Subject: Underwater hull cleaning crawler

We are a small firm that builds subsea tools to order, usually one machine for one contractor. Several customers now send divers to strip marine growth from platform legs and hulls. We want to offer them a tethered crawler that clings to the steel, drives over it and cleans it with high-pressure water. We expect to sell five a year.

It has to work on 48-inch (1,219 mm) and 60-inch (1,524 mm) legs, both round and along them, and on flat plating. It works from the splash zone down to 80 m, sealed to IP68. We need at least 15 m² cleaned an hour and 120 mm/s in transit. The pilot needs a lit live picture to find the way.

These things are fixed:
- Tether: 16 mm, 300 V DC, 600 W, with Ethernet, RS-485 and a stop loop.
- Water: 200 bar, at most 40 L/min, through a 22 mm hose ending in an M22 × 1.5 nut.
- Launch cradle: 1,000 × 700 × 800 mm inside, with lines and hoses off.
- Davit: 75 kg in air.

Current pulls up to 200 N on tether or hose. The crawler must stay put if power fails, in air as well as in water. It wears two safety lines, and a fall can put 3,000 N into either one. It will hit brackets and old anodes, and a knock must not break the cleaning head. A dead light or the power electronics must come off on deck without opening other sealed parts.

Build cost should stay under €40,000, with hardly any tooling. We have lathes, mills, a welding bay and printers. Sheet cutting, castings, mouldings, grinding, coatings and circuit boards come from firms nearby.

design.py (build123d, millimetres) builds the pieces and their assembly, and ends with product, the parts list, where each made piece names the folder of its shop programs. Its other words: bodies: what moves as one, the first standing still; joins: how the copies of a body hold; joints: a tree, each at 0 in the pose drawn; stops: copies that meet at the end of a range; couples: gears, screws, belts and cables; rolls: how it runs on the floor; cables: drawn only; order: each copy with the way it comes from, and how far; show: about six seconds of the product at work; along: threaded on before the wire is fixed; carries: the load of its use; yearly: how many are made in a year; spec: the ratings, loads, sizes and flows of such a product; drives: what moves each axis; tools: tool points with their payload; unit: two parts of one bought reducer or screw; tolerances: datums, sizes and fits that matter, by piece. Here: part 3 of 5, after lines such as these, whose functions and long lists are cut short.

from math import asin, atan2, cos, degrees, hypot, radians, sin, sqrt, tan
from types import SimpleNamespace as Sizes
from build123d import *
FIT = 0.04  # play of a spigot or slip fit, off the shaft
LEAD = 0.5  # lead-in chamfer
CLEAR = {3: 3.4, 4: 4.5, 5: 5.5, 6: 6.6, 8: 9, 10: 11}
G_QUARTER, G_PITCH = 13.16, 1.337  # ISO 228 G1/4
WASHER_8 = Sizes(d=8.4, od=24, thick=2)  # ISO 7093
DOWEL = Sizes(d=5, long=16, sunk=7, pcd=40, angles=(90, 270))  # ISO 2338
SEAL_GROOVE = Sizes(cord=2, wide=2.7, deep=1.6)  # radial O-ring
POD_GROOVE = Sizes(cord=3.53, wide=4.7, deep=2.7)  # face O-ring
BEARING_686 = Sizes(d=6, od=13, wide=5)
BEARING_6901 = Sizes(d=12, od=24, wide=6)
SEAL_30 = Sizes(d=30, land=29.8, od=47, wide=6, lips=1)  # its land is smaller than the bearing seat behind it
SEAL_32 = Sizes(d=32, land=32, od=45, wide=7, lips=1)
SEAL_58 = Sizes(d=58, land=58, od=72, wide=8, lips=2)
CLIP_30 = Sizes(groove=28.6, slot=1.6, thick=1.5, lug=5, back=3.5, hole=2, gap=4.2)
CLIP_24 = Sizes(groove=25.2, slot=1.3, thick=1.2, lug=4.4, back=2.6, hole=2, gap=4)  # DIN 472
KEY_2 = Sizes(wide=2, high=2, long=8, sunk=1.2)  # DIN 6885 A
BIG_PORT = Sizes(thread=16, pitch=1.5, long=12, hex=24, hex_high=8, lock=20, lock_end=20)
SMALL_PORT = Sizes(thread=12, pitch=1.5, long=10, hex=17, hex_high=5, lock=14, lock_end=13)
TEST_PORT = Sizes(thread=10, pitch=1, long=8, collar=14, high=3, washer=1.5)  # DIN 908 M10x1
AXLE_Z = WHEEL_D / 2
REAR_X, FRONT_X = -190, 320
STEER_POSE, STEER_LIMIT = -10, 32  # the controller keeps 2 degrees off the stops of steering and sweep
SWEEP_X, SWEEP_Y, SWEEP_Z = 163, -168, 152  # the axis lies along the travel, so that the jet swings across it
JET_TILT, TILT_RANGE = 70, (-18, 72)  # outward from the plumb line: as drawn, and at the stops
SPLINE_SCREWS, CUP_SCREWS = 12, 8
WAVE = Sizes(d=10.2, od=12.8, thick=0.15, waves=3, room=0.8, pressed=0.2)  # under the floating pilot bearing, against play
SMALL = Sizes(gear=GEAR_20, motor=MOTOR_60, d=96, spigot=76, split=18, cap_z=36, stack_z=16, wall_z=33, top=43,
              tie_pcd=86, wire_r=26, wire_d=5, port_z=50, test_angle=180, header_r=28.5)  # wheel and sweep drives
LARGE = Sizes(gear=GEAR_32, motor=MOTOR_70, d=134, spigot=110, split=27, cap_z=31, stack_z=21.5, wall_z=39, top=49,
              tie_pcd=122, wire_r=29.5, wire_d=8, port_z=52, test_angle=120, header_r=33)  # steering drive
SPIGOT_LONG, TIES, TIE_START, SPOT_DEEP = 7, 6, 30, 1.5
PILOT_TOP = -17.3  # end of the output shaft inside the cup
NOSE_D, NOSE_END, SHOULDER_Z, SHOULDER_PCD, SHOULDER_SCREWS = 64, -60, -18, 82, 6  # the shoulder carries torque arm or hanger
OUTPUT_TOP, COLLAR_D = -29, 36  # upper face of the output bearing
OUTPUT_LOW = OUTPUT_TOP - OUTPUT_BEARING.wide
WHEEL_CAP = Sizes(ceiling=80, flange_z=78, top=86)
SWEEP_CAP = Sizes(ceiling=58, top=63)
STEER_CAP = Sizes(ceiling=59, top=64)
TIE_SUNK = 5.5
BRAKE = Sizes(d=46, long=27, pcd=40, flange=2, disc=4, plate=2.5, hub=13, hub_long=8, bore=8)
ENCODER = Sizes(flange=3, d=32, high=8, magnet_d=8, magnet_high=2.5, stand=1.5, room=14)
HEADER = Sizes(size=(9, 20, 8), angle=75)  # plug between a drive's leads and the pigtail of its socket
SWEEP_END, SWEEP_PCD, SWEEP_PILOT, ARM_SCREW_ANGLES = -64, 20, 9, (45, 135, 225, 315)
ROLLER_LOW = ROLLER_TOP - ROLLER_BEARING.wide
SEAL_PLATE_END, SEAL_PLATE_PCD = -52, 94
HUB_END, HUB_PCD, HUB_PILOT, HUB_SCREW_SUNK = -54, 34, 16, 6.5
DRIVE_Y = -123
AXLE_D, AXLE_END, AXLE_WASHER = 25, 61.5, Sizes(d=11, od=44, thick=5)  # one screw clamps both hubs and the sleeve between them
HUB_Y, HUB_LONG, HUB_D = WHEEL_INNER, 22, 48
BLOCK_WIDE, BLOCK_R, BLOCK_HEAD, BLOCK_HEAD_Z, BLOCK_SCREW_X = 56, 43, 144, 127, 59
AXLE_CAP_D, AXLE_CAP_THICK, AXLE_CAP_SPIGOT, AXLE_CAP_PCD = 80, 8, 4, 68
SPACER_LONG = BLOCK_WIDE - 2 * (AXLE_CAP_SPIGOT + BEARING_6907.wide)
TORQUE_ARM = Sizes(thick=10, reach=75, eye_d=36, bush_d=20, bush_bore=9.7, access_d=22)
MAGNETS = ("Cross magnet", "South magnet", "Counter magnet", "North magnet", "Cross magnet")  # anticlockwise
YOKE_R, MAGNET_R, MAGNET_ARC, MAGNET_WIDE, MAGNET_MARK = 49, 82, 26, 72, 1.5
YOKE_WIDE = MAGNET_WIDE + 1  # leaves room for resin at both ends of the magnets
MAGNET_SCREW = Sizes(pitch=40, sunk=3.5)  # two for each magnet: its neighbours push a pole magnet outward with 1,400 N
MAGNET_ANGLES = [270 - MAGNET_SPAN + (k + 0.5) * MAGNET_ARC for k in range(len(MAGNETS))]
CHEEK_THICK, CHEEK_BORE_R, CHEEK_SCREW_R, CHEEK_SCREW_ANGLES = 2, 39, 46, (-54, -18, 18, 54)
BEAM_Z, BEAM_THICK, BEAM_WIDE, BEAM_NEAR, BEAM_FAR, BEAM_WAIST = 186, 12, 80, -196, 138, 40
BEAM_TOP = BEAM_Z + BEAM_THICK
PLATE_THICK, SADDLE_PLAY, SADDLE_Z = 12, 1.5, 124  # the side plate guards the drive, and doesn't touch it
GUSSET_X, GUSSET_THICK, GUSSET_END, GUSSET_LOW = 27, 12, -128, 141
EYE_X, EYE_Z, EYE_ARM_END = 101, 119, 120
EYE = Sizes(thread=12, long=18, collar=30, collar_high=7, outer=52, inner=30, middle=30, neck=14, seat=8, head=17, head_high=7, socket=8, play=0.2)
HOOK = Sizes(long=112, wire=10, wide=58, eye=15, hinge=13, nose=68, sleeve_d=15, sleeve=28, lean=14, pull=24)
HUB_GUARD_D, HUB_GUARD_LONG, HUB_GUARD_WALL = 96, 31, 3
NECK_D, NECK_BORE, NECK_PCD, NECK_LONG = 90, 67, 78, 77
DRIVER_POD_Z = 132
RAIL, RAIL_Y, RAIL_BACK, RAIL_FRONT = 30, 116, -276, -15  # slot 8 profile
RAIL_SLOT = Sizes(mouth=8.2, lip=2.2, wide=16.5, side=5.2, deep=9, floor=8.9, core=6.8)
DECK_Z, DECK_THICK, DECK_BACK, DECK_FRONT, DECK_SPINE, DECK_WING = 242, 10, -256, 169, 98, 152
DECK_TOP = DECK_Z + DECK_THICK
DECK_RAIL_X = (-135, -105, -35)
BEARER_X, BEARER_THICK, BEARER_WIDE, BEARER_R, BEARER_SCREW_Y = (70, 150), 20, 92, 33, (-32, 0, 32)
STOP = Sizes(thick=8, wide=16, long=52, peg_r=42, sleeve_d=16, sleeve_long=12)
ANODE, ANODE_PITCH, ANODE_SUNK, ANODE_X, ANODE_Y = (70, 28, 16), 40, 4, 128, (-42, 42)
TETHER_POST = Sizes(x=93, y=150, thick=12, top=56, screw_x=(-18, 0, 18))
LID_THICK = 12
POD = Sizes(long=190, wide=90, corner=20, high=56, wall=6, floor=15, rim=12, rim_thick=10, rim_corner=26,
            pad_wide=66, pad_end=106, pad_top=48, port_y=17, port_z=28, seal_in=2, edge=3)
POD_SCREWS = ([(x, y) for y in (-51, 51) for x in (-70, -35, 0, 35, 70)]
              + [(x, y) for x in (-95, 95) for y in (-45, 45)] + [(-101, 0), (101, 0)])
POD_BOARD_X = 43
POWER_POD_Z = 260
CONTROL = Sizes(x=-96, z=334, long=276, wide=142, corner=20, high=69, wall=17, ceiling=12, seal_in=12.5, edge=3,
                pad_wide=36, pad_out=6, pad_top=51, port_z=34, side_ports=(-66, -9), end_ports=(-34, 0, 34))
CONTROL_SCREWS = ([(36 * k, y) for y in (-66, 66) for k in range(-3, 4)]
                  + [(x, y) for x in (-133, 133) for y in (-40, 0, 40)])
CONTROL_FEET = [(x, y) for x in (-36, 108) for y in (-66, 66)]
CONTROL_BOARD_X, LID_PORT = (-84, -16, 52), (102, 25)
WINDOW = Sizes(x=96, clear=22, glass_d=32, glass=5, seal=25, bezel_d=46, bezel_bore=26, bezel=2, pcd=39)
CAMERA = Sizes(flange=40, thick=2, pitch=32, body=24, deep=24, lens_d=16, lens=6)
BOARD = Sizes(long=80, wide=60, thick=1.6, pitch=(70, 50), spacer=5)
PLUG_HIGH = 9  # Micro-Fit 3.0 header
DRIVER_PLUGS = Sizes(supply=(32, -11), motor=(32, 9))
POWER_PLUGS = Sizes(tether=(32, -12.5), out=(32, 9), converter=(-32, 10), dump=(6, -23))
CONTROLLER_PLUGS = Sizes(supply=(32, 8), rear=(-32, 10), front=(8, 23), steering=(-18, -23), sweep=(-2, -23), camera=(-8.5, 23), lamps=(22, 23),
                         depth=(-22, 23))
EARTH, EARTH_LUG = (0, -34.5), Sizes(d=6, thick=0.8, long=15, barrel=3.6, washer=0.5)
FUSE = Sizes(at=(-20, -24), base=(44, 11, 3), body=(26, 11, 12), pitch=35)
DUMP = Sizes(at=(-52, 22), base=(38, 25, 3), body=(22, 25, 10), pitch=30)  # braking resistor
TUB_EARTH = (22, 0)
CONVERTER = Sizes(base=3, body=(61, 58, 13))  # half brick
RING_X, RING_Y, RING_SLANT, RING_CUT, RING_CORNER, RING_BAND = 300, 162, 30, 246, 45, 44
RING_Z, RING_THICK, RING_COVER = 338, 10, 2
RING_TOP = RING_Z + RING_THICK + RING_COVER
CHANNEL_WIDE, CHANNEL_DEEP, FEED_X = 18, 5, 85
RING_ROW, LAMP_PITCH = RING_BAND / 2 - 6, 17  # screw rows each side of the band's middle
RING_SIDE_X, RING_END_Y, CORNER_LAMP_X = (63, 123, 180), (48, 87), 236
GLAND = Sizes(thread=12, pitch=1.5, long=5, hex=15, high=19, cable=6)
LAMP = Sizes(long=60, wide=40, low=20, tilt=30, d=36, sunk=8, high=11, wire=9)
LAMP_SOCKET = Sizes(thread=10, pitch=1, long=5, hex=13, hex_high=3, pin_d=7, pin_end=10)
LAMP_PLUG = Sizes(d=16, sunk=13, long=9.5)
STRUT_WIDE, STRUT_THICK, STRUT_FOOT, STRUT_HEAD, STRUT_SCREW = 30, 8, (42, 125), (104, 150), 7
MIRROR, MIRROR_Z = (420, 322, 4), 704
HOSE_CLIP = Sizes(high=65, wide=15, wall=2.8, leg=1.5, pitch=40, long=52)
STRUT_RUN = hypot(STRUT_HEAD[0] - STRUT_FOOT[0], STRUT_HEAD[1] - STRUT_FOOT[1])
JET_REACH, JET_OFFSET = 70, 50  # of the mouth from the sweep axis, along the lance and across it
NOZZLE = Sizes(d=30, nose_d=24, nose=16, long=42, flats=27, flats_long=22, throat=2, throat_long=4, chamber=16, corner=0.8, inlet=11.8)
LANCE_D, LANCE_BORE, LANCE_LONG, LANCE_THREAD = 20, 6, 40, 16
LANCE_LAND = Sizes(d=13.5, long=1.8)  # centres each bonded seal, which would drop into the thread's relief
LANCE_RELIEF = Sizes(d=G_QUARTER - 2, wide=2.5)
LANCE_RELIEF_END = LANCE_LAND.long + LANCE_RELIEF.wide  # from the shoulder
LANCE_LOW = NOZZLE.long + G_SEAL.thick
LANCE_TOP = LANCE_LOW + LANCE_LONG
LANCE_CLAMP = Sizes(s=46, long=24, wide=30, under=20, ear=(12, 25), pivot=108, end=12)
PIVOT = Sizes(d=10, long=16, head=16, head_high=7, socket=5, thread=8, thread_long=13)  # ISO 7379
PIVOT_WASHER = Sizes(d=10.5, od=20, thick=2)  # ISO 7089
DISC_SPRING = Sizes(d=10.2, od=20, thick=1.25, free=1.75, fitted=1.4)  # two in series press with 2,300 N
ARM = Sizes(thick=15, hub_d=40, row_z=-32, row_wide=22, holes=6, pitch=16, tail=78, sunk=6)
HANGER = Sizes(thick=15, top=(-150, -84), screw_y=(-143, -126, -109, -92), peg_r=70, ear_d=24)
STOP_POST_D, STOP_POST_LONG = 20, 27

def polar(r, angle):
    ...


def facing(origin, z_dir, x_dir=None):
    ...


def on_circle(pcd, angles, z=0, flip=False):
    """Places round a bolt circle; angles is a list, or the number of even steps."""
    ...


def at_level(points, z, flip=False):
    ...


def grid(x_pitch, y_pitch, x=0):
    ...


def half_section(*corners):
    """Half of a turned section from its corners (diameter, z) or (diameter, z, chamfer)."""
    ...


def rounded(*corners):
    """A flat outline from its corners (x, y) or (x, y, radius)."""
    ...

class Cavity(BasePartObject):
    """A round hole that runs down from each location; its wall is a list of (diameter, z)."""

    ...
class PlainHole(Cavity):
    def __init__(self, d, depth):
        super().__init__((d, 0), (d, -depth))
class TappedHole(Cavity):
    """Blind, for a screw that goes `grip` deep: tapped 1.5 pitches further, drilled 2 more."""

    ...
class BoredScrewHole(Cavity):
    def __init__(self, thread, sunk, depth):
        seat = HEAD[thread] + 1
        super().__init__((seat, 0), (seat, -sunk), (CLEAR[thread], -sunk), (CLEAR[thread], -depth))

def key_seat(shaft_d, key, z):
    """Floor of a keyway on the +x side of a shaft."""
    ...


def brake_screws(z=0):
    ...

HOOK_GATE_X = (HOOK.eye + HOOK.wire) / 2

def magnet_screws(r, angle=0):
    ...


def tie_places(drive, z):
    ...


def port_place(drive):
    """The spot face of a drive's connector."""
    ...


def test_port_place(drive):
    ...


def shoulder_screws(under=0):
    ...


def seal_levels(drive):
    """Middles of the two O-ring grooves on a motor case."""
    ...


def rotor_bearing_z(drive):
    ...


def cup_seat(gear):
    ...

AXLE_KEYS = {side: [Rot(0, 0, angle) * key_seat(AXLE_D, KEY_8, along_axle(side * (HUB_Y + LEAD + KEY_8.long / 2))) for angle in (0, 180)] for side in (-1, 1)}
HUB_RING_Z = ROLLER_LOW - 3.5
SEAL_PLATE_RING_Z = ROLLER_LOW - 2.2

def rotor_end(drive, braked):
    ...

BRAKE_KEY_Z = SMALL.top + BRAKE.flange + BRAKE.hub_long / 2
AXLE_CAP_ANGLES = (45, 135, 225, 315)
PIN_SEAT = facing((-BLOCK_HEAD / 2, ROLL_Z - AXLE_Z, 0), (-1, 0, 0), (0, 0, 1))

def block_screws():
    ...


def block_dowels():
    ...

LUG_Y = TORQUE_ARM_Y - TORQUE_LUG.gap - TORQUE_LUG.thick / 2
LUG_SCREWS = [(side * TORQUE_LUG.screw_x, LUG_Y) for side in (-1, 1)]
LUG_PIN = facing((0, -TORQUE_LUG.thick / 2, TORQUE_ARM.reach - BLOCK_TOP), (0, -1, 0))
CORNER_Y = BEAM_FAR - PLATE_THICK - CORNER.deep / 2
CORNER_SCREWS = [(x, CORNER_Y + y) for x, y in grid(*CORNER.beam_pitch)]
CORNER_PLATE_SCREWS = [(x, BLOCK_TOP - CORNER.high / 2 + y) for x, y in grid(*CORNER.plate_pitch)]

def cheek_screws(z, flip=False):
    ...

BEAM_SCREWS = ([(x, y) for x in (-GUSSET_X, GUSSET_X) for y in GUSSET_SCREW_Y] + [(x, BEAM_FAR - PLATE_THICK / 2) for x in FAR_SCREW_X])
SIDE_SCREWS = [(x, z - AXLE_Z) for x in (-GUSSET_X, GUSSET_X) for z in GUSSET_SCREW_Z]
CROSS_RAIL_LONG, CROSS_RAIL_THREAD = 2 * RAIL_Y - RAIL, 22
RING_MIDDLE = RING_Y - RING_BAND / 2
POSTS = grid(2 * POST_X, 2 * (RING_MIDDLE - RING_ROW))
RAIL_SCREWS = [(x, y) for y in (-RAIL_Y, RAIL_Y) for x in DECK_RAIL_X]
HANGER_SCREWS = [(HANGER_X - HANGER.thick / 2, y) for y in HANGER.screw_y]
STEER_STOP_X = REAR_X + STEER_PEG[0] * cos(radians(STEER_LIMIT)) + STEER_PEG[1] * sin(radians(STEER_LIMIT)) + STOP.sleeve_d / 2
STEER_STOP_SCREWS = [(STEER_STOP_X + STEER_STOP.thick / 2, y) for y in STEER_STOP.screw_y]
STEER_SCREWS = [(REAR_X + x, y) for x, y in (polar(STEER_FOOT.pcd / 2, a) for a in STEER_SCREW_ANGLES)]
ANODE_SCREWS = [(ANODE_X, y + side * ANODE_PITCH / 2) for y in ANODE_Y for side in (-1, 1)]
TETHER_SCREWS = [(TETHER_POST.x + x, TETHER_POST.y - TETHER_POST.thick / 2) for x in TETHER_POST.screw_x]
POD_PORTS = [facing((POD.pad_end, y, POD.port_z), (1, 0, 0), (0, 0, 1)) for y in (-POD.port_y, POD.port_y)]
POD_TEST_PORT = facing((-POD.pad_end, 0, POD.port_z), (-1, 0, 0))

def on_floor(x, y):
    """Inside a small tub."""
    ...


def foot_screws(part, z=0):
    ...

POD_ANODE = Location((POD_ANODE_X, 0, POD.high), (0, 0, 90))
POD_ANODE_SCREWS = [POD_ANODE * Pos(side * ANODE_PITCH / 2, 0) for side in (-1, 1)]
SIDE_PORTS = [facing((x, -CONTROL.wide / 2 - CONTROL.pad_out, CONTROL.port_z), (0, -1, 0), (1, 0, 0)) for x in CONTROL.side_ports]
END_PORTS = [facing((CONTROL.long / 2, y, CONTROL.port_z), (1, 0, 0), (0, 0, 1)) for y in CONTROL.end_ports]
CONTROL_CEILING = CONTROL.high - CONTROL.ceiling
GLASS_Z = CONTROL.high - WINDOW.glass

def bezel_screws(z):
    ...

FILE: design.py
def control_outline():
    """The pod's footprint, with a pad for each side connector."""
    pod, wall = CONTROL, -CONTROL.wide / 2
    pads = [c for x in pod.side_ports for c in ((x - pod.pad_wide / 2 - 3, wall, 8), (x - pod.pad_wide / 2 + 3, wall - pod.pad_out, 3),
                                                (x + pod.pad_wide / 2 - 3, wall - pod.pad_out, 3), (x + pod.pad_wide / 2 + 3, wall, 8))]
    end = pod.long / 2
    return rounded((-end, wall, pod.corner), *pads, (end, wall, pod.corner), (end, -wall, pod.corner), (-end, -wall, pod.corner))


def make_control_lid():
    with BuildPart() as lid:
        with BuildSketch():
            add(control_outline())
            with Locations(CONTROL_SCREWS):
                Circle(CLEAR[5] / 2, mode=Mode.SUBTRACT)
            with Locations((LID_PORT[0], -LID_PORT[1])):
                Circle(SMALL_PORT.thread / 2, mode=Mode.SUBTRACT)
            with Locations(LID_PORT, (LID_PORT[0], 0)):
                Circle(TEST_PORT.thread / 2, mode=Mode.SUBTRACT)
        extrude(amount=-LID_THICK)
        with Locations([p for x in CONTROL_BOARD_X for p in grid(*reversed(BOARD.pitch), x)]):
            TappedHole(3, 5.4)
    return lid.part


def make_bezel():
    with BuildPart() as bezel:
        with BuildSketch():
            Circle(WINDOW.bezel_d / 2)
            Circle(WINDOW.bezel_bore / 2, mode=Mode.SUBTRACT)
            with PolarLocations(WINDOW.pcd / 2, 4):
                Circle(CLEAR[3] / 2, mode=Mode.SUBTRACT)
        extrude(amount=WINDOW.bezel)
    return bezel.part


def make_board():
    with BuildPart() as board:
        with BuildSketch():
            Rectangle(BOARD.long, BOARD.wide)
            with GridLocations(*BOARD.pitch, 2, 2):
                Circle(1.6, mode=Mode.SUBTRACT)
        extrude(amount=BOARD.thick)
    return board.part


def make_driver_board():
    return make_board()


def make_controller_board():
    return make_board()


def make_power_board():
    return make_board()


# ==== Lamp ring and mast

def strut_ways():
    """For each strut: its foot, its head and the way that it leans."""
    for i, j in grid(2, 2):
        foot, head = Vector(i * STRUT_FOOT[0], j * STRUT_FOOT[1]), Vector(i * STRUT_HEAD[0], j * STRUT_HEAD[1])
        yield foot, head, (head - foot).normalized()


def strut_screws(end):
    return [tuple(way[end] + way[2] * side * STRUT_SCREW)[:2] for way in strut_ways() for side in (-1, 1)]


def octagon_corners(inset):
    x, y, cut = RING_X - inset, RING_Y - inset, RING_CUT - inset
    nx, ny = sin(radians(RING_SLANT)), cos(radians(RING_SLANT))
    quarter = [(x, (cut - nx * x) / ny), ((cut - ny * y) / nx, y)]
    half = quarter + [(-a, b) for a, b in reversed(quarter)]
    return half + [(-a, -b) for a, b in half]


def ring_band(outer, inner):
    """The band between two distances from the ring's outer edge."""
    outside, inside = (rounded(*[(x, y, max(RING_CORNER - inset, 8)) for x, y in octagon_corners(inset)]) for inset in (outer, inner))
    return outside - inside


def lamp_places():
    """Middle of each lamp housing under the ring; x points outward."""
    corner_y = (RING_CUT - RING_BAND / 2 - sin(radians(RING_SLANT)) * CORNER_LAMP_X) / cos(radians(RING_SLANT))
    end, slant = RING_X - RING_BAND / 2, 90 - RING_SLANT
    half = [(end, 0, 0), (CORNER_LAMP_X, corner_y, slant), (0, RING_MIDDLE, 90), (-CORNER_LAMP_X, corner_y, 180 - slant)]
    return [Location((side * x, side * y, 0), (0, 0, a + (0 if side > 0 else 180))) for side in (1, -1) for x, y, a in half]


LAMP_SCREWS = [(x, y) for x in (-RING_ROW, RING_ROW) for y in (-LAMP_PITCH, 0, LAMP_PITCH)]
RING_LAMP_SCREWS = [tuple((place * Pos(x, y)).position)[:2] for place in lamp_places() for x, y in LAMP_SCREWS]
RING_COVER_SCREWS = ([p for row in (-RING_ROW, RING_ROW) for x in RING_SIDE_X for p in grid(2 * x, 2 * (RING_MIDDLE + row)) if p not in POSTS]
                     + [p for row in (-RING_ROW, RING_ROW) for y in RING_END_Y for p in grid(2 * (RING_X - RING_BAND / 2 + row), 2 * y)])


def make_lamp_ring():
    floor = RING_THICK - CHANNEL_DEEP
    with BuildPart() as ring:
        extrude(ring_band(0, RING_BAND), amount=RING_THICK)
        with BuildSketch(Plane.XY.offset(floor)):
            add(ring_band((RING_BAND - CHANNEL_WIDE) / 2, (RING_BAND + CHANNEL_WIDE) / 2))
        extrude(amount=CHANNEL_DEEP, mode=Mode.SUBTRACT)
        with Locations(at_level(RING_COVER_SCREWS, RING_THICK)):
            PlainHole(4, RING_THICK)
        with Locations(at_level(RING_LAMP_SCREWS + strut_screws(0), RING_THICK)):
            PlainHole(CLEAR[4], RING_THICK)
        with Locations(at_level(POSTS, RING_THICK)):
            PlainHole(CLEAR[5], RING_THICK)
        with Locations([Pos(0, 0, floor) * place for place in lamp_places()]):
            PlainHole(LAMP_SOCKET.thread, floor)
        with Locations((FEED_X, -RING_MIDDLE, floor)):
            PlainHole(GLAND.thread, floor)
    return ring.part


def make_ring_resin():
    """Fills the channel, with the splices, the sockets' tails and the end of the feed cable's jacket in it."""
    with BuildPart() as resin:
        extrude(ring_band((RING_BAND - CHANNEL_WIDE) / 2, (RING_BAND + CHANNEL_WIDE) / 2), amount=CHANNEL_DEEP)
    return resin.part


def make_ring_cover():
    with BuildPart() as cover:
        with BuildSketch():
            add(ring_band(0, RING_BAND))
            with Locations(RING_COVER_SCREWS + RING_LAMP_SCREWS + strut_screws(0)):
                Circle(CLEAR[4] / 2, mode=Mode.SUBTRACT)
            with Locations(POSTS):
                Circle(CLEAR[5] / 2, mode=Mode.SUBTRACT)
        extrude(amount=RING_COVER)
    return cover.part


LAMP_DROP = LAMP.wide * tan(radians(LAMP.tilt))
LAMP_FACE = facing((0, 0, -LAMP.low - LAMP_DROP / 2), (sin(radians(LAMP.tilt)), 0, -cos(radians(LAMP.tilt))), (0, 1, 0))


def make_lamp_housing():
    half = LAMP.wide / 2
    with BuildPart() as housing:
        with BuildSketch(Plane.XZ):
            Polygon((-half, 0), (-half, -LAMP.low - LAMP_DROP), (half, -LAMP.low), (half, 0), align=None)
        extrude(amount=LAMP.long / 2, both=True)
        with Locations(LAMP_FACE):
            PlainHole(LAMP.d, LAMP.sunk)
        Cavity((LAMP_PLUG.d, 0), (LAMP_PLUG.d, -LAMP_PLUG.sunk), (LAMP.wire, -LAMP_PLUG.sunk), (LAMP.wire, -LAMP.low - LAMP_DROP / 2))
        with Locations(LAMP_SCREWS):
            TappedHole(4, 8)
    return housing.part


STRUT_HIGH = MIRROR_Z - RING_TOP


def make_strut():
    half = STRUT_WIDE / 2
    with BuildPart() as strut:
        extrude(rounded((-half, 0), (half, 0), (STRUT_RUN + half, STRUT_HIGH), (STRUT_RUN - half, STRUT_HIGH)), amount=STRUT_THICK)
        for side in (-STRUT_SCREW, STRUT_SCREW):
            with Locations(facing((side, 0, STRUT_THICK / 2), (0, -1, 0)), facing((STRUT_RUN + side, STRUT_HIGH, STRUT_THICK / 2), (0, 1, 0))):
                TappedHole(4, 10)
    return strut.part


CLIP_SEAT = facing((STRUT_RUN * HOSE_CLIP.high / STRUT_HIGH, HOSE_CLIP.high, 0), (0, 0, -1), (STRUT_RUN, STRUT_HIGH, 0))


def make_hose_strut():
    with BuildPart() as strut:
        add(make_strut())
        with Locations(CLIP_SEAT):
            with GridLocations(HOSE_CLIP.pitch, 0, 2, 1):
                PlainHole(5, STRUT_THICK)
    return strut.part


def make_mirror():
    with BuildPart() as panel:
        with BuildSketch():
            RectangleRounded(MIRROR[0], MIRROR[1], 5)
            with Locations(strut_screws(1)):
                Circle(CLEAR[4] / 2, mode=Mode.SUBTRACT)
        extrude(amount=MIRROR[2])
    return panel.part


# ==== Jet

# About the sweep axis, x points to the deck and y outward. The arm lies on the shaft's end from z = 0 down; its x is the way of the jet.
ARM_TURN = 180 - JET_TILT
JET_AXIS = facing((JET_REACH, JET_OFFSET, ARM.row_z), (-1, 0, 0), (0, 0, -1))
ARM_HOLES = [JET_REACH - LANCE_CLAMP.pivot + k * ARM.pitch for k in range(ARM.holes)]
ROW_FACE = JET_OFFSET - LANCE_CLAMP.ear[1] - PIVOT_WASHER.thick
ROW_THICK = PIVOT.long - 2 * (PIVOT_WASHER.thick + DISC_SPRING.fitted)  # with the pivot screwed home, this sets the springs' force
LANCE_PIVOT = facing((0, LANCE_CLAMP.ear[1], LANCE_CLAMP.pivot - LANCE_CLAMP.s), (0, 1, 0))
LANCE_SET_SCREW = facing((0, -LANCE_CLAMP.under, LANCE_CLAMP.long / 2), (0, -1, 0))
SWEEP_PEGS = [polar(HANGER.peg_r, -tilt - side * degrees(asin((STOP.wide + STOP.sleeve_d) / 2 / HANGER.peg_r))) for tilt, side in zip(TILT_RANGE, (-1, 1))]
STOP_POST_END = SHOULDER_Z - HANGER.thick - STOP_POST_LONG


def make_sweep_hanger():
    """Carries the sweep drive by its shoulder, and the two stops."""
    top, (outer, inner), r = DECK_Z - SWEEP_Z, (SWEEP_Y - y for y in HANGER.top), SMALL.d / 2
    (x0, y0), (x1, y1), ear = *SWEEP_PEGS, HANGER.ear_d / 2
    with BuildPart() as hanger:
        with BuildSketch():
            add(rounded((top, inner), (top, outer), (x0 + ear, y0 + ear, ear - 1), (-r, r + 2, r - 1), (-r, -r + 12, 30), (x1 - ear, inner, ear)))
            Circle(NOSE_D / 2 + 0.1, mode=Mode.SUBTRACT)
            with PolarLocations(SHOULDER_PCD / 2, SHOULDER_SCREWS):
                Circle(CLEAR[5] / 2, mode=Mode.SUBTRACT)
            with Locations(SWEEP_PEGS):
                Circle(8 / 2, mode=Mode.SUBTRACT)
        extrude(amount=HANGER.thick)
        with Locations([facing((top, SWEEP_Y - y, HANGER.thick / 2), (1, 0, 0)) for y in HANGER.screw_y]):
            TappedHole(6, 10)
    return hanger.part


def make_stop_post():
    with BuildPart() as post:
        revolve(half_section((CLEAR[8], 0), (STOP_POST_D, 0, LEAD), (STOP_POST_D, STOP_POST_LONG, LEAD), (CLEAR[8], STOP_POST_LONG)), Axis.Z)
    return post.part


def make_lance_arm():
    """The row of holes in its rib sets the nozzle's height. The tail meets the stops."""
    half, hub, tail = ARM.row_wide / 2, ARM.hub_d / 2, STOP.wide / 2
    start, end = ARM_HOLES[0] - half, ARM_HOLES[-1] + half
    with BuildPart() as arm:
        extrude(rounded((-ARM.tail, tail, 4), (-ARM.tail, -tail, 4), (-hub - 8, -tail, 8.5), (-hub + 6, -hub, 14), (hub - 4, -hub, 14), (end, tail, 6),
                        (end, ROW_FACE), (start, ROW_FACE), (start, tail, 8.5)), amount=-ARM.thick)
        with Locations((start, ROW_FACE, 0)):
            Box(end - start, ROW_THICK, half - ARM.row_z, align=(Align.MIN, Align.MAX, Align.MAX))
        Hole(SWEEP_PILOT / 2)
        with Locations(on_circle(SWEEP_PCD, ARM_SCREW_ANGLES, -ARM.thick, flip=True)):
            BoredScrewHole(5, ARM.sunk, ARM.thick)
        with Locations([facing((x, ROW_FACE, ARM.row_z), (0, 1, 0)) for x in ARM_HOLES]):
            PlainHole(PIVOT.d, ROW_THICK)
    return arm.part


def make_lance_clamp():
    """The lance runs along z. The ear reaches up beside the swivel, so that neither jet nor hose has a lever on the pivot."""
    c, (inner, outer) = LANCE_CLAMP, LANCE_CLAMP.ear
    top = c.pivot + c.end - c.s
    with BuildPart() as clamp:
        with BuildSketch(Plane.YZ):
            Polygon((-c.under, 0), (outer, 0), (outer, top), (inner, top), (inner, c.long), (-c.under, c.long), align=None)
        extrude(amount=c.wide / 2, both=True)
        Hole(LANCE_D / 2)
        with Locations(LANCE_PIVOT):
            PlainHole(PIVOT.thread, outer - inner)
        with Locations(LANCE_SET_SCREW):
            PlainHole(8, c.under)
    return clamp.part


def make_lance():
    low, top, body, relief = LANCE_LOW, LANCE_TOP, LANCE_D - FIT, LANCE_RELIEF.d
    stud = [(body, 0, LEAD), (LANCE_LAND.d, 0), (LANCE_LAND.d, LANCE_LAND.long, LEAD), (relief, LANCE_LAND.long), (relief, LANCE_RELIEF_END),
            (G_QUARTER, LANCE_RELIEF_END), (G_QUARTER, LANCE_THREAD, 1), (LANCE_BORE, LANCE_THREAD)]
    with BuildPart() as lance:
        revolve(half_section(*[(d, low - z, *edge) for d, z, *edge in reversed(stud)], *[(d, top + z, *edge) for d, z, *edge in stud]), Axis.Z)
    return lance.part


def make_nozzle():
    """Cavitating nozzle: a fine throat that opens into a resonating chamber."""
    n, core = NOZZLE, NOZZLE.inlet
    throat_top, thread_low = n.chamber + n.throat_long, n.long - LANCE_THREAD
    cone = tan(radians(31)) / 2
    with BuildPart() as nozzle:
        revolve(half_section((n.chamber, 0), (n.nose_d, 0, 1), (n.nose_d, n.nose - 3), (n.d, n.nose), (n.d, n.long, 1), (G_QUARTER, n.long),
                             (G_QUARTER, thread_low), (core, thread_low), (core, throat_top + (core - n.throat) * cone), (n.throat, throat_top),
                             (n.throat, n.chamber), (n.chamber, n.chamber)), Axis.Z)
        fillet(nozzle.edges().filter_by(GeomType.CIRCLE).sort_by_distance((n.chamber / 2, 0, n.chamber))[0], n.corner)
        with Locations((0, 0, n.long)):
            with PolarLocations(n.flats / 2, 2):
                Box(n.d, n.d, n.flats_long, align=(Align.MIN, Align.CENTER, Align.MAX), mode=Mode.SUBTRACT)
    return nozzle.part


# ==== Where each copy goes, on which body, and in which order

PLACES, BODIES, JOINS = {}, {"frame": []}, []
HERE = Location()
X, Y, Z = Vector(1, 0, 0), Vector(0, 1, 0), Vector(0, 0, 1)


def point(place, x=0, y=0, z=0):
    return [round(v, 3) for v in (place * Pos(x, y, z)).position]


def heading(place, way):
    return [round(v, 4) for v in (place * Pos(way)).position - place.position]


def join(first, second, how):
    JOINS.append([first, second, how])


class Stage:
    """A sub-assembly. Places and ways are given in its own frame."""

    def __init__(self, name, frame, body):
        self.name, self.frame, self.body, self.steps = name, frame, body, []

    def copy(self, piece, place, body=None):
        PLACES.setdefault(piece, []).append(self.frame * place)
        name = f"{piece}-{len(PLACES[piece])}"
        BODIES.setdefault(body or self.body, []).append(name)
        return name

    def step(self, names, way=None, travel=0, **words):
        move = {"from": heading(self.frame, way), "travel": travel} if self.steps and way else {}
        self.steps.append({"put": names, **move, **words})
        return names

    def put(self, piece, place=HERE, way=None, travel=0, body=None):
        return self.step([self.copy(piece, place, body)], way, travel)[0]

    def put_all(self, piece, places, way, travel):
        return self.step([self.copy(piece, place) for place in places], way, travel)

    def screws(self, piece, places, travel=None, body=None):
        """Each goes in along its own axis."""
        by_way = {}
        for place in places:
            by_way.setdefault(tuple(heading(place, Z)), []).append(self.copy(piece, place, body))
        for way, names in by_way.items():
            self.step(names, Vector(way), travel or int(piece.split("x")[-1]) + 4)
        return [name for names in by_way.values() for name in names]

    def dowels(self, holder, holes, body=None):
        """A round dowel, and a diamond pin whose lands stand across the line between the two."""
        first, second = holes
        line = (second.inverse() * first).position
        for piece, hole in (("Dowel", first), ("Diamond pin", second * Rot(0, 0, degrees(atan2(line.Y, line.X))))):
            join(self.put(piece, hole * Pos(0, 0, -DOWEL.sunk), Vector(heading(hole, Z)), 12, body), holder, "press")

    def bearing(self, piece, place, way, travel, inner_body, outer_body=None):
        return self.step([self.copy(f"{piece} outer ring", place, outer_body), self.copy(f"{piece} inner ring", place, inner_body)], way, travel)

    def take(self, stage, way=None, travel=0, path=()):
        self.steps.append({"group": stage.name, "steps": stage.steps})
        self.step(["@" + stage.name], way, travel, **({"path": [heading(self.frame, move) for move in path]} if path else {}))


# ---- Cables

CABLES = []


def lay(d, finish, body, *stations):
    """A cable through stations (point, direction, body); a direction left out follows the neighbours."""
    points, through = [Vector(s[0] if isinstance(s[0], (list, tuple)) else s) for s in stations], []
    for k, station in enumerate(stations):
        extra = station[1:] if isinstance(station[0], (list, tuple)) else ()
        chords = [(points[j + 1] - points[j]).normalized() for j in (k - 1, k) if 0 <= j < len(points) - 1]
        way = next((Vector(e) for e in extra if not isinstance(e, str)), sum(chords, Vector())).normalized()
        through.append([next((e for e in extra if isinstance(e, str)), body), [round(v, 2) for v in points[k]], [round(v, 3) for v in way]])
    CABLES.append({"d": d, "finish": finish, "through": through})


def lead(stage, d, finish, *stations):
    """A lead inside a drive or pod, from pairs (point, direction) in its frame."""
    lay(d, finish, stage.body, *[(point(stage.frame, *at), heading(stage.frame, Vector(way))) for at, way in stations])


def doubled(stage, d, finish, start, end, reach, low, high):
    """A lead with a service loop: it runs on by `reach` at one level, and comes back at another to drop into its plug."""
    (at, way), plug, r = start, Vector(end[0]), (high - low) / 2
    far = Vector(at[0], at[1], low) + Vector(way) * reach
    back = Vector(plug.X - far.X, plug.Y - far.Y).normalized()
    far = Vector(plug.X, plug.Y, low) - back * max(3 * r, (plug - far).dot(back))
    lead(stage, d, finish, start, (tuple(far), tuple(-back)), (tuple(far - back * r + Z * r), (0, 0, 1)), (tuple(far + Z * 2 * r), tuple(back)),
         (tuple(Vector(plug.X, plug.Y, high) - back * r), tuple(back)), ((plug.X, plug.Y, high - r), (0, 0, -1)), end)


def round_axis(r, z, *angles):
    """Stations on an arc about z."""
    way = 90 if angles[-1] > angles[0] else -90
    return [((*polar(r, a), z), (*polar(1, a + way), 0)) for a in angles]


def backwards(*stations):
    return [(at, [-v for v in way], body) for at, way, body in reversed(stations)]


def bent(station, toward, radius):
    """A station, and the next one after a quarter turn."""
    at, way, body = station
    toward = (Vector(toward) - Vector(way) * Vector(toward).dot(Vector(way))).normalized()
    return station, (list(Vector(at) + (Vector(way) + toward) * radius), list(toward), body)


# ---- Drives

def close_drive(stage, drive, prefix, kind, output, turning, case):
    """Fits gearing, motor, encoder and cap to a gear case that holds its output shaft. Returns what the product names."""
    gear, braked, rotor_body = drive.gear, kind == "Wheel", f"{stage.name} rotor"
    pose = Rot(0, 0, {"Steering": STEER_POSE, "Sweep": ARM_TURN, "Wheel": 0}[kind])
    stage.put(prefix("friction shim"), pose * Pos(0, 0, cup_seat(gear)), Z, 60, turning)
    cup = stage.put(f"{kind} flexspline", pose, Z, 60, turning)
    stage.put(prefix("clamp ring"), pose * Pos(0, 0, gear.boss_top), Z, 60, turning)
    stage.screws(output[0], [pose * place for place in on_circle(gear.boss_pcd, CUP_SCREWS, gear.boss_top + gear.clamp)], 70, turning)
    stage.put(f"{kind} circular spline", HERE, Z, 40)
    stage.screws(output[1], on_circle(gear.pcd, SPLINE_SCREWS, gear.wide), 45)

    rotor = Stage(rotor_body, stage.frame, rotor_body)
    shaft = rotor.put(f"{kind} rotor shaft")
    magnets = rotor.put(prefix("rotor"), Pos(0, 0, drive.stack_z), -Z, 65)
    rotor.put(f"Key {gear.key.wide}", key_seat(gear.shaft, gear.key, gear.top / 2 - 0.3), X, 30)
    generator = rotor.put(f"{kind} wave generator", HERE, -Z, 50)
    rotor.put(f"Circlip {gear.shaft}", Pos(0, 0, -gear.clip.thick), -Z, 30)
    join(magnets, shaft, "glue")
    pilot_z, ring_z = PILOT_TOP - BEARING_686.wide, rotor_bearing_z(drive)
    join(rotor.bearing("Pilot bearing", Pos(0, 0, pilot_z), -Z, 45, rotor_body, turning)[1], shaft, "press")

    motor = Stage(f"{stage.name} motor", stage.frame, stage.body)
    housing = motor.put(prefix("motor case"))
    join(motor.bearing("Rotor bearing", Pos(0, 0, ring_z), -Z, 40, rotor_body)[1], shaft, "press")
    motor.put("Circlip 24", Pos(0, 0, ring_z - CLIP_24.thick), -Z, 40)
    stator, windings = motor.step([motor.copy(prefix(part), Pos(0, 0, drive.stack_z)) for part in ("stator", "windings")], -Z, 30)
    motor.take(rotor, -Z, 70)
    motor.put("Circlip 12", Pos(0, 0, ring_z + BEARING_6901.wide), Z, 40, rotor_body)
    for z, way in zip(seal_levels(drive), (-Z, Z)):
        motor.put(prefix("case seal"), Pos(0, 0, z), way, 25)
    header = Rot(0, 0, HEADER.angle) * Pos(drive.header_r, 0, drive.top)
    join(motor.put("Drive header", header, Z, 10), housing, "glue")
    join(stator, housing, "glue")
    join(windings, stator, "glue")
    stage.put("Wave washer", Pos(0, 0, pilot_z - WAVE.room), Z, 60, turning)
    stage.take(motor, Z, 70)

    seat = drive.top
    if braked:
        stage.put("Key 2", key_seat(BRAKE.bore, KEY_2, BRAKE_KEY_Z), X, 50, rotor_body)
        stage.step([stage.copy("Brake", Pos(0, 0, seat)), stage.copy("Brake disc", Pos(0, 0, seat), rotor_body)], Z, 35)
        seat += BRAKE.long
    join(stage.put("Encoder magnet", Pos(0, 0, rotor_end(drive, braked)), Z, 10, rotor_body), shaft, "glue")
    stage.put("Encoder", Pos(0, 0, seat), Z, 15)
    stage.screws("Screw M3x35" if braked else "Screw M3x8", brake_screws(seat + ENCODER.flange))
    cap = Stage(f"{stage.name} cap", stage.frame, stage.body)
    cap.put(f"{kind} cap")
    cap.screws("Drive socket", [port_place(drive)], 20)
    seal_port(cap, test_port_place(drive))
    stage.take(cap, Z, 55)
    stage.screws(output[2], tie_places(drive, case.top - (TIE_SUNK if drive is LARGE else 0)))

    # Motor, brake and encoder are wired to the header. The socket's pigtail is plugged in with the cap held off, and then lies round the inside.
    wall, r, level = drive.d / 2 - SPOT_DEEP - SMALL_PORT.long, drive.header_r, drive.top + HEADER.size[2] / 2
    coil, eye = drive.stack_z + (drive.motor.long + drive.motor.stack) / 2 + 1.2, seat + ENCODER.high - 2.5

    def pin(side, x=0, z=0):
        return tuple(point(header, x, side * HEADER.size[1] / 2, HEADER.size[2] / 2 + z)), tuple(heading(header, Y * -side))

    lead(stage, 3, "black silicone", ((wall, 0, drive.port_z), (-1, 0, 0)), *round_axis(r - 1, drive.top + 8, -30, -75, -120, -165, -210), pin(1, z=-1))
    lead(stage, 3, "black silicone", ((drive.wire_r, 0, coil), (0, 0, 1)), ((drive.wire_r, 0, drive.top - 2), (0, 0, 1)), *round_axis(r, level + 3, 25, 35), pin(-1))
    if braked:
        lead(stage, 1.5, "red silicone", ((BRAKE.d / 2, 0, level + 13), (1, 0, 0)), *round_axis(r + 2, level + 11, 18, 30), pin(-1, 3, 2))
    lead(stage, 2, "grey plastic", ((*polar(ENCODER.d / 2, -20), eye), (*polar(1, -20), 0)), *round_axis(r + 2, eye + (0 if braked else 3), -2, 8), pin(-1, 3, -2))
    return Sizes(stator=stator, rotor=magnets, cup=cup, generator=generator, rotor_body=rotor_body, frame=stage.frame, body=stage.body)


def small_drive(name, frame, kind, fixed, turning):
    stage = Stage(name, frame, fixed)
    case = stage.put("Gear case")
    output = Stage(f"{name} output", frame, fixed)
    shaft = output.put("Axle" if kind == "Wheel" else "Sweep shaft", HERE if kind == "Wheel" else Rot(0, 0, ARM_TURN), body=turning)
    long = 170 if kind == "Wheel" else 50
    join(output.bearing("Output bearing", Pos(0, 0, OUTPUT_LOW), -Z, long, turning)[1], shaft, "press")
    output.put("Circlip 30", Pos(0, 0, OUTPUT_LOW - CLIP_30.thick), -Z, long, turning)
    stage.take(output, Z, long + 40)
    stage.put("Bearing nut", Pos(0, 0, OUTPUT_TOP), Z, 50)
    for k in (2, 1):  # grease fills the room between the two
        join(stage.put("Shaft seal 30", Location((0, 0, NOSE_END + k * SEAL_30.wide), (180, 0, 0)), -Z, 145), case, "press")
    screws = ("Gear screw M3x12", "Gear screw M3x16", "Screw M5x80" if kind == "Wheel" else "Screw M5x55")
    return stage, close_drive(stage, SMALL, str.capitalize, kind, screws, turning, WHEEL_CAP if kind == "Wheel" else SWEEP_CAP)


def steering_drive(frame, turning):
    stage = Stage("steering drive", frame, "frame")
    stage.put("Steering case")
    hub = Stage("steering hub", frame, "frame")
    shaft = hub.put("Steering hub", Rot(0, 0, STEER_POSE), body=turning)
    _, inner = hub.bearing("Steering bearing", Pos(0, 0, ROLLER_LOW), -Z, 35, turning)
    hub.put("Hub O-ring", Pos(0, 0, HUB_RING_Z), -Z, 20, turning)
    hub.put("Steering sleeve", HERE, -Z, 30, turning)
    join(inner, shaft, "press")
    hub.dowels(shaft, [Rot(0, 0, STEER_POSE) * hole for hole in on_circle(DOWEL.pcd, DOWEL.angles, HUB_END, flip=True)], turning)
    stage.take(hub, -Z, 35)
    cover = Stage("seal plate", frame, "frame")
    plate = cover.put("Seal plate")
    join(cover.put("Shaft seal 58", Location((0, 0, SEAL_PLATE_END + SEAL_58.wide), (180, 0, 0)), -Z, 12), plate, "press")
    cover.put("Seal plate O-ring", Pos(0, 0, SEAL_PLATE_RING_Z), Z, 8)
    stage.take(cover, -Z, 22)
    stage.screws("Sunk screw M4x16", on_circle(SEAL_PLATE_PCD, 8, SEAL_PLATE_END, flip=True))
    return stage, close_drive(stage, LARGE, lambda part: f"Steering {part}", "Steering", ("Gear screw M5x16", "Gear screw M5x25", "Screw M5x45"), turning, STEER_CAP)


# ---- Pods

def mount_board(stage, piece, place):
    holes = grid(*BOARD.pitch)
    stage.put_all("Board spacer", [place * Pos(x, y) for x, y in holes], Z, 10)
    stage.put(piece, place * Pos(0, 0, BOARD.spacer), Z, 10)
    stage.screws("Screw M3x12", [place * Pos(x, y, BOARD.spacer + BOARD.thick) for x, y in holes])
    return place


def terminal(board, plug, way=-1):
    """Where a lead enters a plug on a board."""
    return tuple(point(board, *plug, BOARD.spacer + BOARD.thick + PLUG_HIGH)), (0, 0, way)


def seal_port(stage, place, piece="Test plug"):
    stage.put("Bonded seal", place, Vector(heading(place, Z)), 5)
    stage.screws(piece, [place * Pos(0, 0, TEST_PORT.washer)], 16)


def earth_stud(stage, place, travel):
    """On a spot that is left bare in anodising."""
    way = Vector(heading(place, Z))
    stage.put("Lock washer", place, way, travel)
    stage.put("Earth lug", place * Pos(0, 0, EARTH_LUG.washer), way, travel)
    stage.screws("Screw M3x6", [place * Pos(0, 0, EARTH_LUG.washer + EARTH_LUG.thick)], travel + 5)


POWER_KINDS, DRIVER_KINDS, CONTROL_KINDS = ("Tether", "Pod"), ("Bus", "Motor"), ("Motor", "Motor", "Pod", "Bus", "Bus")

def small_pod(name, frame, body, power):
    stage, lid = Stage(name, frame, body), Stage(f"{name} lid", frame, body)
    stage.put("Power tub" if power else "Driver tub")
    for kind, place in zip(POWER_KINDS if power else DRIVER_KINDS, POD_PORTS):
        stage.screws(f"{kind} socket", [place], 16)
    if power:
        for piece, part in (("Fuse holder", FUSE), ("Braking resistor", DUMP)):
            stage.put(piece, on_floor(*part.at), -Z, 45)
            stage.screws("Screw M3x8", foot_screws(part, part.base[2]), 50)
        earth_stud(stage, on_floor(*TUB_EARTH), 45)
    seal_port(stage, POD_TEST_PORT)
    stage.put("Pod O-ring", Pos(0, 0, POD_GROOVE.deep / 2), -Z, 8)
    lid.put("Pod lid")
    board = mount_board(lid, "Power board" if power else "Driver board", Pos(POD_BOARD_X, 0))
    if power:
        lid.put("Converter", Pos(-POD_BOARD_X, 0), Z, 20)
        lid.screws("Screw M3x8", at_level(grid(*BOARD.pitch, -POD_BOARD_X), CONVERTER.base), 22)
        earth_stud(lid, Pos(*EARTH), 5)
        top, inlet = CONVERTER.base + CONVERTER.body[2], POD.pad_end - BIG_PORT.long
        back, level, (fuse_x, fuse_y) = (-1, 0, 0), POD.port_z + 4, FUSE.at
        lead(stage, 2, "red silicone", ((inlet, -POD.port_y - 3, level), back), ((fuse_x + FUSE.body[0] / 2, fuse_y, level), back))
        for finish, start, y in (("red silicone", (fuse_x - FUSE.body[0] / 2, fuse_y, level), fuse_y), ("black silicone", (inlet, -POD.port_y + 2, level + 1), -14)):
            lead(stage, 2, finish, (start, back), ((-45, y, 36), back), ((-77, y, 36), back), ((-83, y, 30), (0, 0, -1)), ((-77, y, 24), (1, 0, 0)),
                 ((-26, y, 23), (1, 0, 0)), ((-19, y, top), (0, 0, -1)))
        barrel = EARTH_LUG.washer + EARTH_LUG.barrel / 2
        stud = (TUB_EARTH[0] + EARTH_LUG.long, TUB_EARTH[1], POD.high - POD.floor - barrel)
        lead(stage, 2, "green-yellow plastic", ((inlet, -POD.port_y, level + 1), back), ((60, -3, 38), back), (stud, back))
        lead(stage, 2, "green-yellow plastic", (stud, (1, 0, 0)), ((70, 3, 38), (1, 0, 0)), ((85, -14, 38), (0, -1, 0)), ((72, -35, 24), (-1, 0, -0.5)),
             ((EARTH_LUG.long, EARTH[1], barrel), back))
        lead(stage, 3, "white silicone", ((DUMP.at[0] + DUMP.body[0] / 2, DUMP.at[1], 33), (1, 0, 0)), ((30, 24, 26), (1, 0, 0)), ((62, 4, 25), (0, -1, 0)),
             ((58, -23, 25), back), terminal(board, POWER_PLUGS.dump))
        lead(stage, 4, "red silicone", ((-POD_BOARD_X + 20, 10, top), (0, 0, 1)), ((-6, 10, 33), (1, 0, 0)), terminal(board, POWER_PLUGS.converter))
    stage.take(lid, -Z, 30)
    stage.screws("Screw M5x20", at_level(POD_SCREWS, -LID_THICK, flip=True))
    for y, plug in zip((-POD.port_y, POD.port_y), (POWER_PLUGS.tether, POWER_PLUGS.out) if power else (DRIVER_PLUGS.supply, DRIVER_PLUGS.motor)):
        # Each lead has a service loop, so that the lid can be held 120 off while its boards are plugged in.
        end, side, r = terminal(board, plug), 1 if y > 0 else -1, 11
        x, inner, back = 24, end[0][1], (-1, 0, 0)
        lead(stage, 3.5, "black silicone", ((POD.pad_end - BIG_PORT.long, y, POD.port_z + 1.5), back), ((56, inner + 2 * side * r, 33), back), ((x, inner + 2 * side * r, 33), back),
             ((x - r, inner + side * r, 32), (0, -side, 0)), ((x, inner, 30), (1, 0, 0)), ((end[0][0] - r, inner, end[0][2] + r), (1, 0, 0)), end)
    return stage


LAMP_PORT = facing((LID_PORT[0], -LID_PORT[1], -LID_THICK), (0, 0, -1), (1, 0, 0))


def control_pod(frame):
    stage, lid = Stage("control pod", frame, "frame"), Stage("control lid", frame, "frame")
    stage.put("Control tub")
    stage.put("Window O-ring", Pos(WINDOW.x, 0, GLASS_Z - SEAL_GROOVE.deep / 2), Z, 10)
    stage.put("Window glass", Pos(WINDOW.x, 0, GLASS_Z), Z, 10)
    stage.put("Bezel", Pos(WINDOW.x, 0, CONTROL.high), Z, 5)
    stage.screws("Screw M3x8", bezel_screws(CONTROL.high + WINDOW.bezel))
    stage.put("Camera", Pos(WINDOW.x, 0, CONTROL_CEILING), -Z, 70)
    stage.screws("Screw M3x8", at_level(grid(CAMERA.pitch, CAMERA.pitch, WINDOW.x), CONTROL_CEILING - CAMERA.thick, flip=True), 66)
    for kind, place in zip(CONTROL_KINDS, SIDE_PORTS + END_PORTS):
        stage.screws(f"{kind} socket", [place], 16)
    stage.put("Control O-ring", Pos(0, 0, POD_GROOVE.deep / 2), -Z, 8)
    lid.put("Control lid")
    *drivers, main = (mount_board(lid, piece, Location((x, 0, 0), (0, 0, -90)))
                      for piece, x in zip(("Driver board", "Driver board", "Controller board"), CONTROL_BOARD_X))
    lid.screws("Drive socket", [LAMP_PORT], 14)
    lid.put("Elbow plug", LAMP_PORT, -Z, 10)
    seal_port(lid, facing((LID_PORT[0], 0, -LID_THICK), (0, 0, -1)))
    seal_port(lid, facing((*LID_PORT, -LID_THICK), (0, 0, -1)), "Depth sensor")
    stage.take(lid, -Z, 30)
    stage.screws("Screw M5x20", at_level([p for p in CONTROL_SCREWS if p not in CONTROL_FEET], -LID_THICK, flip=True))
    z, plugs, back, inlet = CONTROL.port_z, CONTROLLER_PLUGS, (-1, 0, 0), CONTROL.long / 2 - BIG_PORT.long
    for x, board in zip(CONTROL.side_ports, drivers):
        doubled(stage, 4, "black silicone", ((x, BIG_PORT.long - CONTROL.wide / 2 - CONTROL.pad_out, z), (0, 1, 0)), terminal(board, DRIVER_PLUGS.motor), 100, 28, 53)
    for y, plug in zip(CONTROL.end_ports, (plugs.supply, plugs.front, plugs.rear)):
        doubled(stage, 4, "black silicone", ((inlet, y, z - (0 if y else 4)), back), terminal(main, plug), 130, 28, 53)
    for plug, board, level in zip((plugs.steering, plugs.sweep), drivers, (42, 34)):
        start, end = terminal(main, plug, 1), terminal(board, DRIVER_PLUGS.supply)
        run = (Vector(end[0]) - Vector(start[0])).normalized()
        rise = Z * (level - start[0][2])
        lead(stage, 4, "red silicone", start, (tuple(Vector(start[0]) + run * rise.Z + rise), tuple(run)), (tuple(Vector(end[0]) - run * rise.Z + rise), tuple(run)), end)
    doubled(stage, 2, "grey plastic", ((WINDOW.x - CAMERA.body / 2, 8, 42), back), terminal(main, plugs.camera), 75, 36, 50)
    for side, plug, finish in ((-1, plugs.lamps, "black silicone"), (1, plugs.depth, "grey plastic")):
        x, y = LID_PORT[0], side * LID_PORT[1]
        lead(stage, 3, finish, ((x, y, -1.5), (0, 0, 1)), ((x, y, 15), (0, 0, 1)), ((x - 13, y - side * 1.5, 28), back), terminal(main, plug))
    return stage


# ---- Wheel modules

ON_AXLE = facing((0, 0, AXLE_Z), (0, -1, 0), (1, 0, 0))
WHEEL_DRIVE = facing((0, DRIVE_Y, AXLE_Z), (0, -1, 0), (-1, 0, 0))
POD_FLOOR_Y = BEAM_FAR + NECK_LONG
DRIVER_POD = facing((0, POD_FLOOR_Y + POD.high, DRIVER_POD_Z), (0, -1, 0), (0, 0, 1))


def outward(y):
    """On the axle at y, looking away from the module's middle."""
    return facing((0, y, AXLE_Z), (0, 1 if y > 0 else -1, 0), (-1, 0, 0))


def axle_set(end, module):
    """The drive, with wheels and axle block threaded on. With the end screw out, they all slide off again."""
    yoke, turning = f"{end} yoke", f"{end} axle"
    drive, parts = small_drive(f"{end} drive", module * WHEEL_DRIVE, "Wheel", yoke, turning)
    seat = Pos(0, 0, SHOULDER_Z - TORQUE_ARM.thick)
    arm = drive.put("Torque arm", seat, -Z, 180)
    drive.screws("Screw M5x20", shoulder_screws(TORQUE_ARM.thick))
    parts.bush = drive.put("Torque bush", seat * Pos(0, -TORQUE_ARM.reach), -Z, 15)
    join(parts.bush, arm, "press")
    stage = Stage(f"{end} axle set", module, yoke)
    stage.take(drive, Y, 0)
    parts.tyres = []

    def wheel(side):
        for key in AXLE_KEYS[side]:
            stage.put("Key 8", WHEEL_DRIVE * key, Vector(heading(WHEEL_DRIVE * key, Z)), 20, turning)
        one = Stage(f"{end} {'far' if side > 0 else 'near'} wheel", module * outward(side * HUB_Y), turning)
        hub, tyre = one.put("Wheel"), one.put("Tyre", HERE, Z, 60)
        join(tyre, hub, "overmould")
        parts.tyres.append(tyre)
        stage.take(one, Y, 170 if side < 0 else 40)

    def cap(side):
        one = Stage(f"{end} {'far' if side > 0 else 'near'} cap", module * outward(side * BLOCK_WIDE / 2), yoke)
        cover = one.put("Axle cap")
        join(one.put("Shaft seal 32", Pos(0, 0, AXLE_CAP_THICK - SEAL_32.wide), Z, 12), cover, "press")
        one.put("Axle cap O-ring", Pos(0, 0, -AXLE_CAP_SPIGOT / 2), -Z, 6)
        return one

    def cap_screws(side):
        return [outward(side * BLOCK_WIDE / 2) * place for place in on_circle(AXLE_CAP_PCD, AXLE_CAP_ANGLES, AXLE_CAP_THICK)]

    core = Stage(f"{end} sleeve", module, yoke)
    sleeve = core.put("Axle sleeve", ON_AXLE, body=turning)
    for side in (-1, 1):
        _, inner = core.bearing("Axle bearing", outward(side * SPACER_LONG / 2), Y * side, 30, turning)
        join(inner, sleeve, "press")
        if side < 0:
            core.put("Bearing spacer", ON_AXLE * Pos(0, 0, -SPACER_LONG / 2), Y, 60)
    block = Stage(f"{end} block", module, yoke)
    block.dowels(block.put("Axle block", ON_AXLE), [ON_AXLE * place for place in block_dowels()])
    block.take(core, Y, 75)
    for side in (-1, 1):
        block.take(cap(side), Y * side, 20)
        block.screws("Sunk screw M4x16", cap_screws(side))
    wheel(-1)
    stage.take(block, Y, 110)
    wheel(1)
    stage.put("Axle washer", outward(HUB_Y + HUB_LONG), Y, 40, turning)
    stage.screws("Screw M10x25", [outward(HUB_Y + HUB_LONG + AXLE_WASHER.thick)], body=turning)
    return stage, parts


def eye_place(eye_side):
    return facing((eye_side * EYE_X, BEAM_FAR, EYE_Z), (0, 1, 0), (0, 0, 1))


def beam_set(end, module, eye_side):
    """Top beam with the motor's side plate at one end and the driver pod at the other."""
    yoke, inner, far = f"{end} yoke", BEAM_NEAR + PLATE_THICK, BEAM_FAR - PLATE_THICK
    tail = Stage(f"{end} tail", module, yoke)
    tail.put("Far plate", ON_AXLE * Pos(0, 0, -BEAM_FAR) if eye_side > 0 else outward(far))
    eye, _ = tail.step([tail.copy(part, eye_place(eye_side)) for part in ("Eye bolt", "Eye screw")], Y, 25)
    tail.put("Eye nut", facing((eye_side * EYE_X, far, EYE_Z), (0, -1, 0)), -Y, 12)
    hanging = eye_place(eye_side) * IN_EYE
    hook = tail.step([tail.copy("Carabiner", hanging)], path=[heading(module * hanging, Z * -15), heading(module * hanging, X * -45)])[0]
    tail.put("Carabiner gate", hanging * Pos(HOOK_GATE_X, 0, 0), Vector(heading(hanging, X)), 20)
    join(hook, eye, "linked")
    tail.put("Corner block", Pos(0, CORNER_Y, BEAM_Z), -Y, 10)
    tail.screws("Screw M8x25", [ON_AXLE * place for place in at_level(CORNER_PLATE_SCREWS, -BEAM_FAR, flip=True)])
    tail.put("Pod neck", ON_AXLE * Pos(0, 0, -POD_FLOOR_Y), Y, 10)
    pod = small_pod(f"{end} pod", module * DRIVER_POD, yoke, power=False)
    pod.put("Anode", POD_ANODE, Z, 10)
    pod.screws("Screw M6x20", [place * Pos(0, 0, ANODE[2] - ANODE_SUNK) for place in POD_ANODE_SCREWS], 30)
    tail.take(pod, Y, 10)
    tail.put("Hub guard", ON_AXLE * Pos(0, 0, -far), -Y, 10)
    tail.screws("Screw M6x100", [ON_AXLE * place for place in on_circle(NECK_PCD, AXLE_CAP_ANGLES, HUB_GUARD_WALL - far)], 135)
    stage = Stage(f"{end} beam", module, yoke)
    stage.put("Top beam", Pos(0, 0, BEAM_Z))
    stage.put_all("Gusset", [facing((x - GUSSET_THICK / 2, inner, BEAM_Z), (1, 0, 0), (0, 1, 0)) for x in (-GUSSET_X, GUSSET_X)], -Z, 10)
    stage.screws("Screw M6x20", at_level(BEAM_SCREWS[:4], BEAM_TOP))
    stage.put("Side plate", ON_AXLE * Pos(0, 0, -inner), -Y, 15)
    stage.screws("Screw M6x20", [ON_AXLE * place for place in at_level(SIDE_SCREWS, -BEAM_NEAR)])
    stage.take(tail, Y, 50)
    stage.screws("Screw M6x25", at_level(BEAM_SCREWS[4:], BEAM_TOP))
    stage.put("Torque lug", Pos(0, LUG_Y, BEAM_Z), -Z, 50)
    stage.screws("Screw M8x25", at_level(CORNER_SCREWS + LUG_SCREWS, BEAM_TOP))
    return stage, eye


def hang_axle(stage, end, module):
    axle, parts = axle_set(end, module)
    seat = stage.frame.inverse() * module
    stage.take(axle, -Z, 190)
    stage.screws("Screw M8x70", [seat * ON_AXLE * place for place in block_screws()], body=f"{end} yoke")
    stage.screws("Torque pin", [seat * Pos(0, LUG_Y, BEAM_Z) * LUG_PIN], 110, f"{end} yoke")
    return parts


def magnet_unit(end, module):
    stage, can = Stage(f"{end} magnets", module * ON_AXLE, f"{end} yoke"), Stage(f"{end} can", module * ON_AXLE, f"{end} yoke")
    yoke, half = stage.put("Magnet yoke"), YOKE_WIDE / 2
    for k in (1, 3, 2, 0, 4):  # poles first; a screw jig lowers each onto its glue, and it is screwed down before the next comes
        angle = MAGNET_ANGLES[k]
        join(stage.put(MAGNETS[k], Rot(0, 0, angle), Vector(*polar(1, angle)), 40), yoke, "glue")
        stage.screws("Screw M3x35", magnet_screws(MAGNET_R - MAGNET_SCREW.sunk, angle))
    join(can.put("Magnet cheek", Pos(0, 0, half)), can.put("Magnet can", HERE, -Z, 10), "weld")
    stage.take(can, Z, YOKE_WIDE + 5)
    stage.screws("Sunk screw M3x8", cheek_screws(half + CHEEK_THICK))
    join(stage.step([stage.copy("Magnet resin", HERE)], in_place="poured")[0], yoke, "glue")
    stage.put("Magnet cheek", Location((0, 0, -half), (0, 180, 0)), -Z, 5)  # bedded in the wet resin
    stage.screws("Sunk screw M3x8", cheek_screws(-half - CHEEK_THICK, flip=True))
    return stage


# The carabiner in the ring of an eye bolt.
IN_EYE = Pos(0, 0, EYE.middle) * Rot(0, HOOK.lean, 0) * Location((0, 0, EYE.inner / 2 - 1), (0, 0, -90))


# ---- The robot

REAR, FRONT = Location((REAR_X, 0, 0), (0, 0, STEER_POSE)), Pos(FRONT_X, 0, 0)
STEERING = Pos(REAR_X, 0, DECK_TOP)
SWEEP = facing((SWEEP_X, SWEEP_Y, SWEEP_Z), (1, 0, 0), (0, 0, 1))
POWER_POD = facing((BEARER_X[1] + BEARER_THICK + LID_THICK, 0, POWER_POD_Z), (1, 0, 0), (0, 1, 0))
CONTROL_POD = Pos(CONTROL.x, 0, CONTROL.z)
ROLL_PIN = ON_AXLE * PIN_SEAT
ON_SHAFT = Location((0, 0, SWEEP_END), (0, 0, ARM_TURN))
JET = ON_SHAFT * JET_AXIS

robot = Stage("robot", HERE, "frame")
robot.put("Deck", Pos(0, 0, DECK_Z))
robot.put_all("Ring post", at_level(POSTS, DECK_TOP), Z, 10)
robot.screws("Sunk screw M6x20", at_level(POSTS, DECK_Z, flip=True))

rails = Stage("rails", HERE, "frame")
RAIL_Z, CROSS_X = DECK_Z - RAIL / 2, RAIL_BACK + RAIL / 2
rails.put("Cross rail", facing((CROSS_X, -CROSS_RAIL_LONG / 2, RAIL_Z), (0, 1, 0), (1, 0, 0)))
for side in (-1, 1):
    rails.put("Side rail", facing((RAIL_BACK, side * RAIL_Y, RAIL_Z), (1, 0, 0), (0, 1, 0)), Y * side, 10)
    corner = facing((CROSS_X, side * (RAIL_Y + RAIL / 2), RAIL_Z), (0, side, 0))
    rails.put("Washer 8", corner, Y * side, 5)
    rails.screws("Screw M8x50", [corner * Pos(0, 0, WASHER_8.thick)])
for x in DECK_RAIL_X:
    rails.put_all("Slot nut", at_level([(x, -RAIL_Y), (x, RAIL_Y)], DECK_Z - RAIL_SLOT.lip), X, RAIL_FRONT - x + 15)
robot.take(rails, -Z, 20)
robot.screws("Screw M6x18", at_level(RAIL_SCREWS, DECK_TOP))
# The seats of all anodes, and one face of every screwed joint, are left bare in anodising and bedded in jointing paste.
robot.put_all("Anode", [Location((ANODE_X, y, DECK_TOP), (0, 0, 90)) for y in ANODE_Y], Z, 10)
robot.screws("Screw M6x20", at_level(ANODE_SCREWS, DECK_TOP + ANODE[2] - ANODE_SUNK), 30)

stage, steering = steering_drive(STEERING, "rear yoke")
robot.take(stage, Z, 65)
robot.screws("Screw M5x20", at_level(STEER_SCREWS, DECK_Z, flip=True))

stage, sweep_parts = small_drive("sweep drive", SWEEP, "Sweep", "frame", "lance")
stage.put("Sweep hanger", Pos(0, 0, SHOULDER_Z - HANGER.thick), -Z, 55)
stage.screws("Screw M5x25", shoulder_screws(HANGER.thick))
stage.put_all("Stop post", at_level(SWEEP_PEGS, STOP_POST_END), -Z, 10)
sweep_stops = stage.put_all("Stop sleeve", at_level(SWEEP_PEGS, STOP_POST_END, flip=True), -Z, 10)
stage.screws("Screw M8x55", at_level(SWEEP_PEGS, STOP_POST_END - STOP.sleeve_long, flip=True))
stage.put("Lance arm", ON_SHAFT, -Z, 30, "lance")
stage.screws("Screw M5x20", [ON_SHAFT * place for place in on_circle(SWEEP_PCD, ARM_SCREW_ANGLES, ARM.sunk - ARM.thick, flip=True)], 30, "lance")
robot.take(stage, -Z, 40)
robot.screws("Screw M6x20", at_level(HANGER_SCREWS, DECK_TOP))
robot.put("Steering stop", facing((STEER_STOP_X, 0, DECK_Z), (1, 0, 0), (0, 1, 0)), -Z, 20)
robot.screws("Screw M8x25", at_level(STEER_STOP_SCREWS, DECK_TOP))
TETHER_SEAT = facing((TETHER_POST.x, TETHER_POST.y, DECK_Z), (0, -1, 0), (1, 0, 0))
robot.put("Tether post", TETHER_SEAT, -Z, 20)
robot.screws("Screw M6x20", at_level(TETHER_SCREWS, DECK_TOP))

lance, grip = Stage("lance", SWEEP * JET, "lance"), Pos(0, 0, LANCE_CLAMP.s)
lance.put("Lance clamp", grip)
lance.put("Lance", HERE, Z, 60)
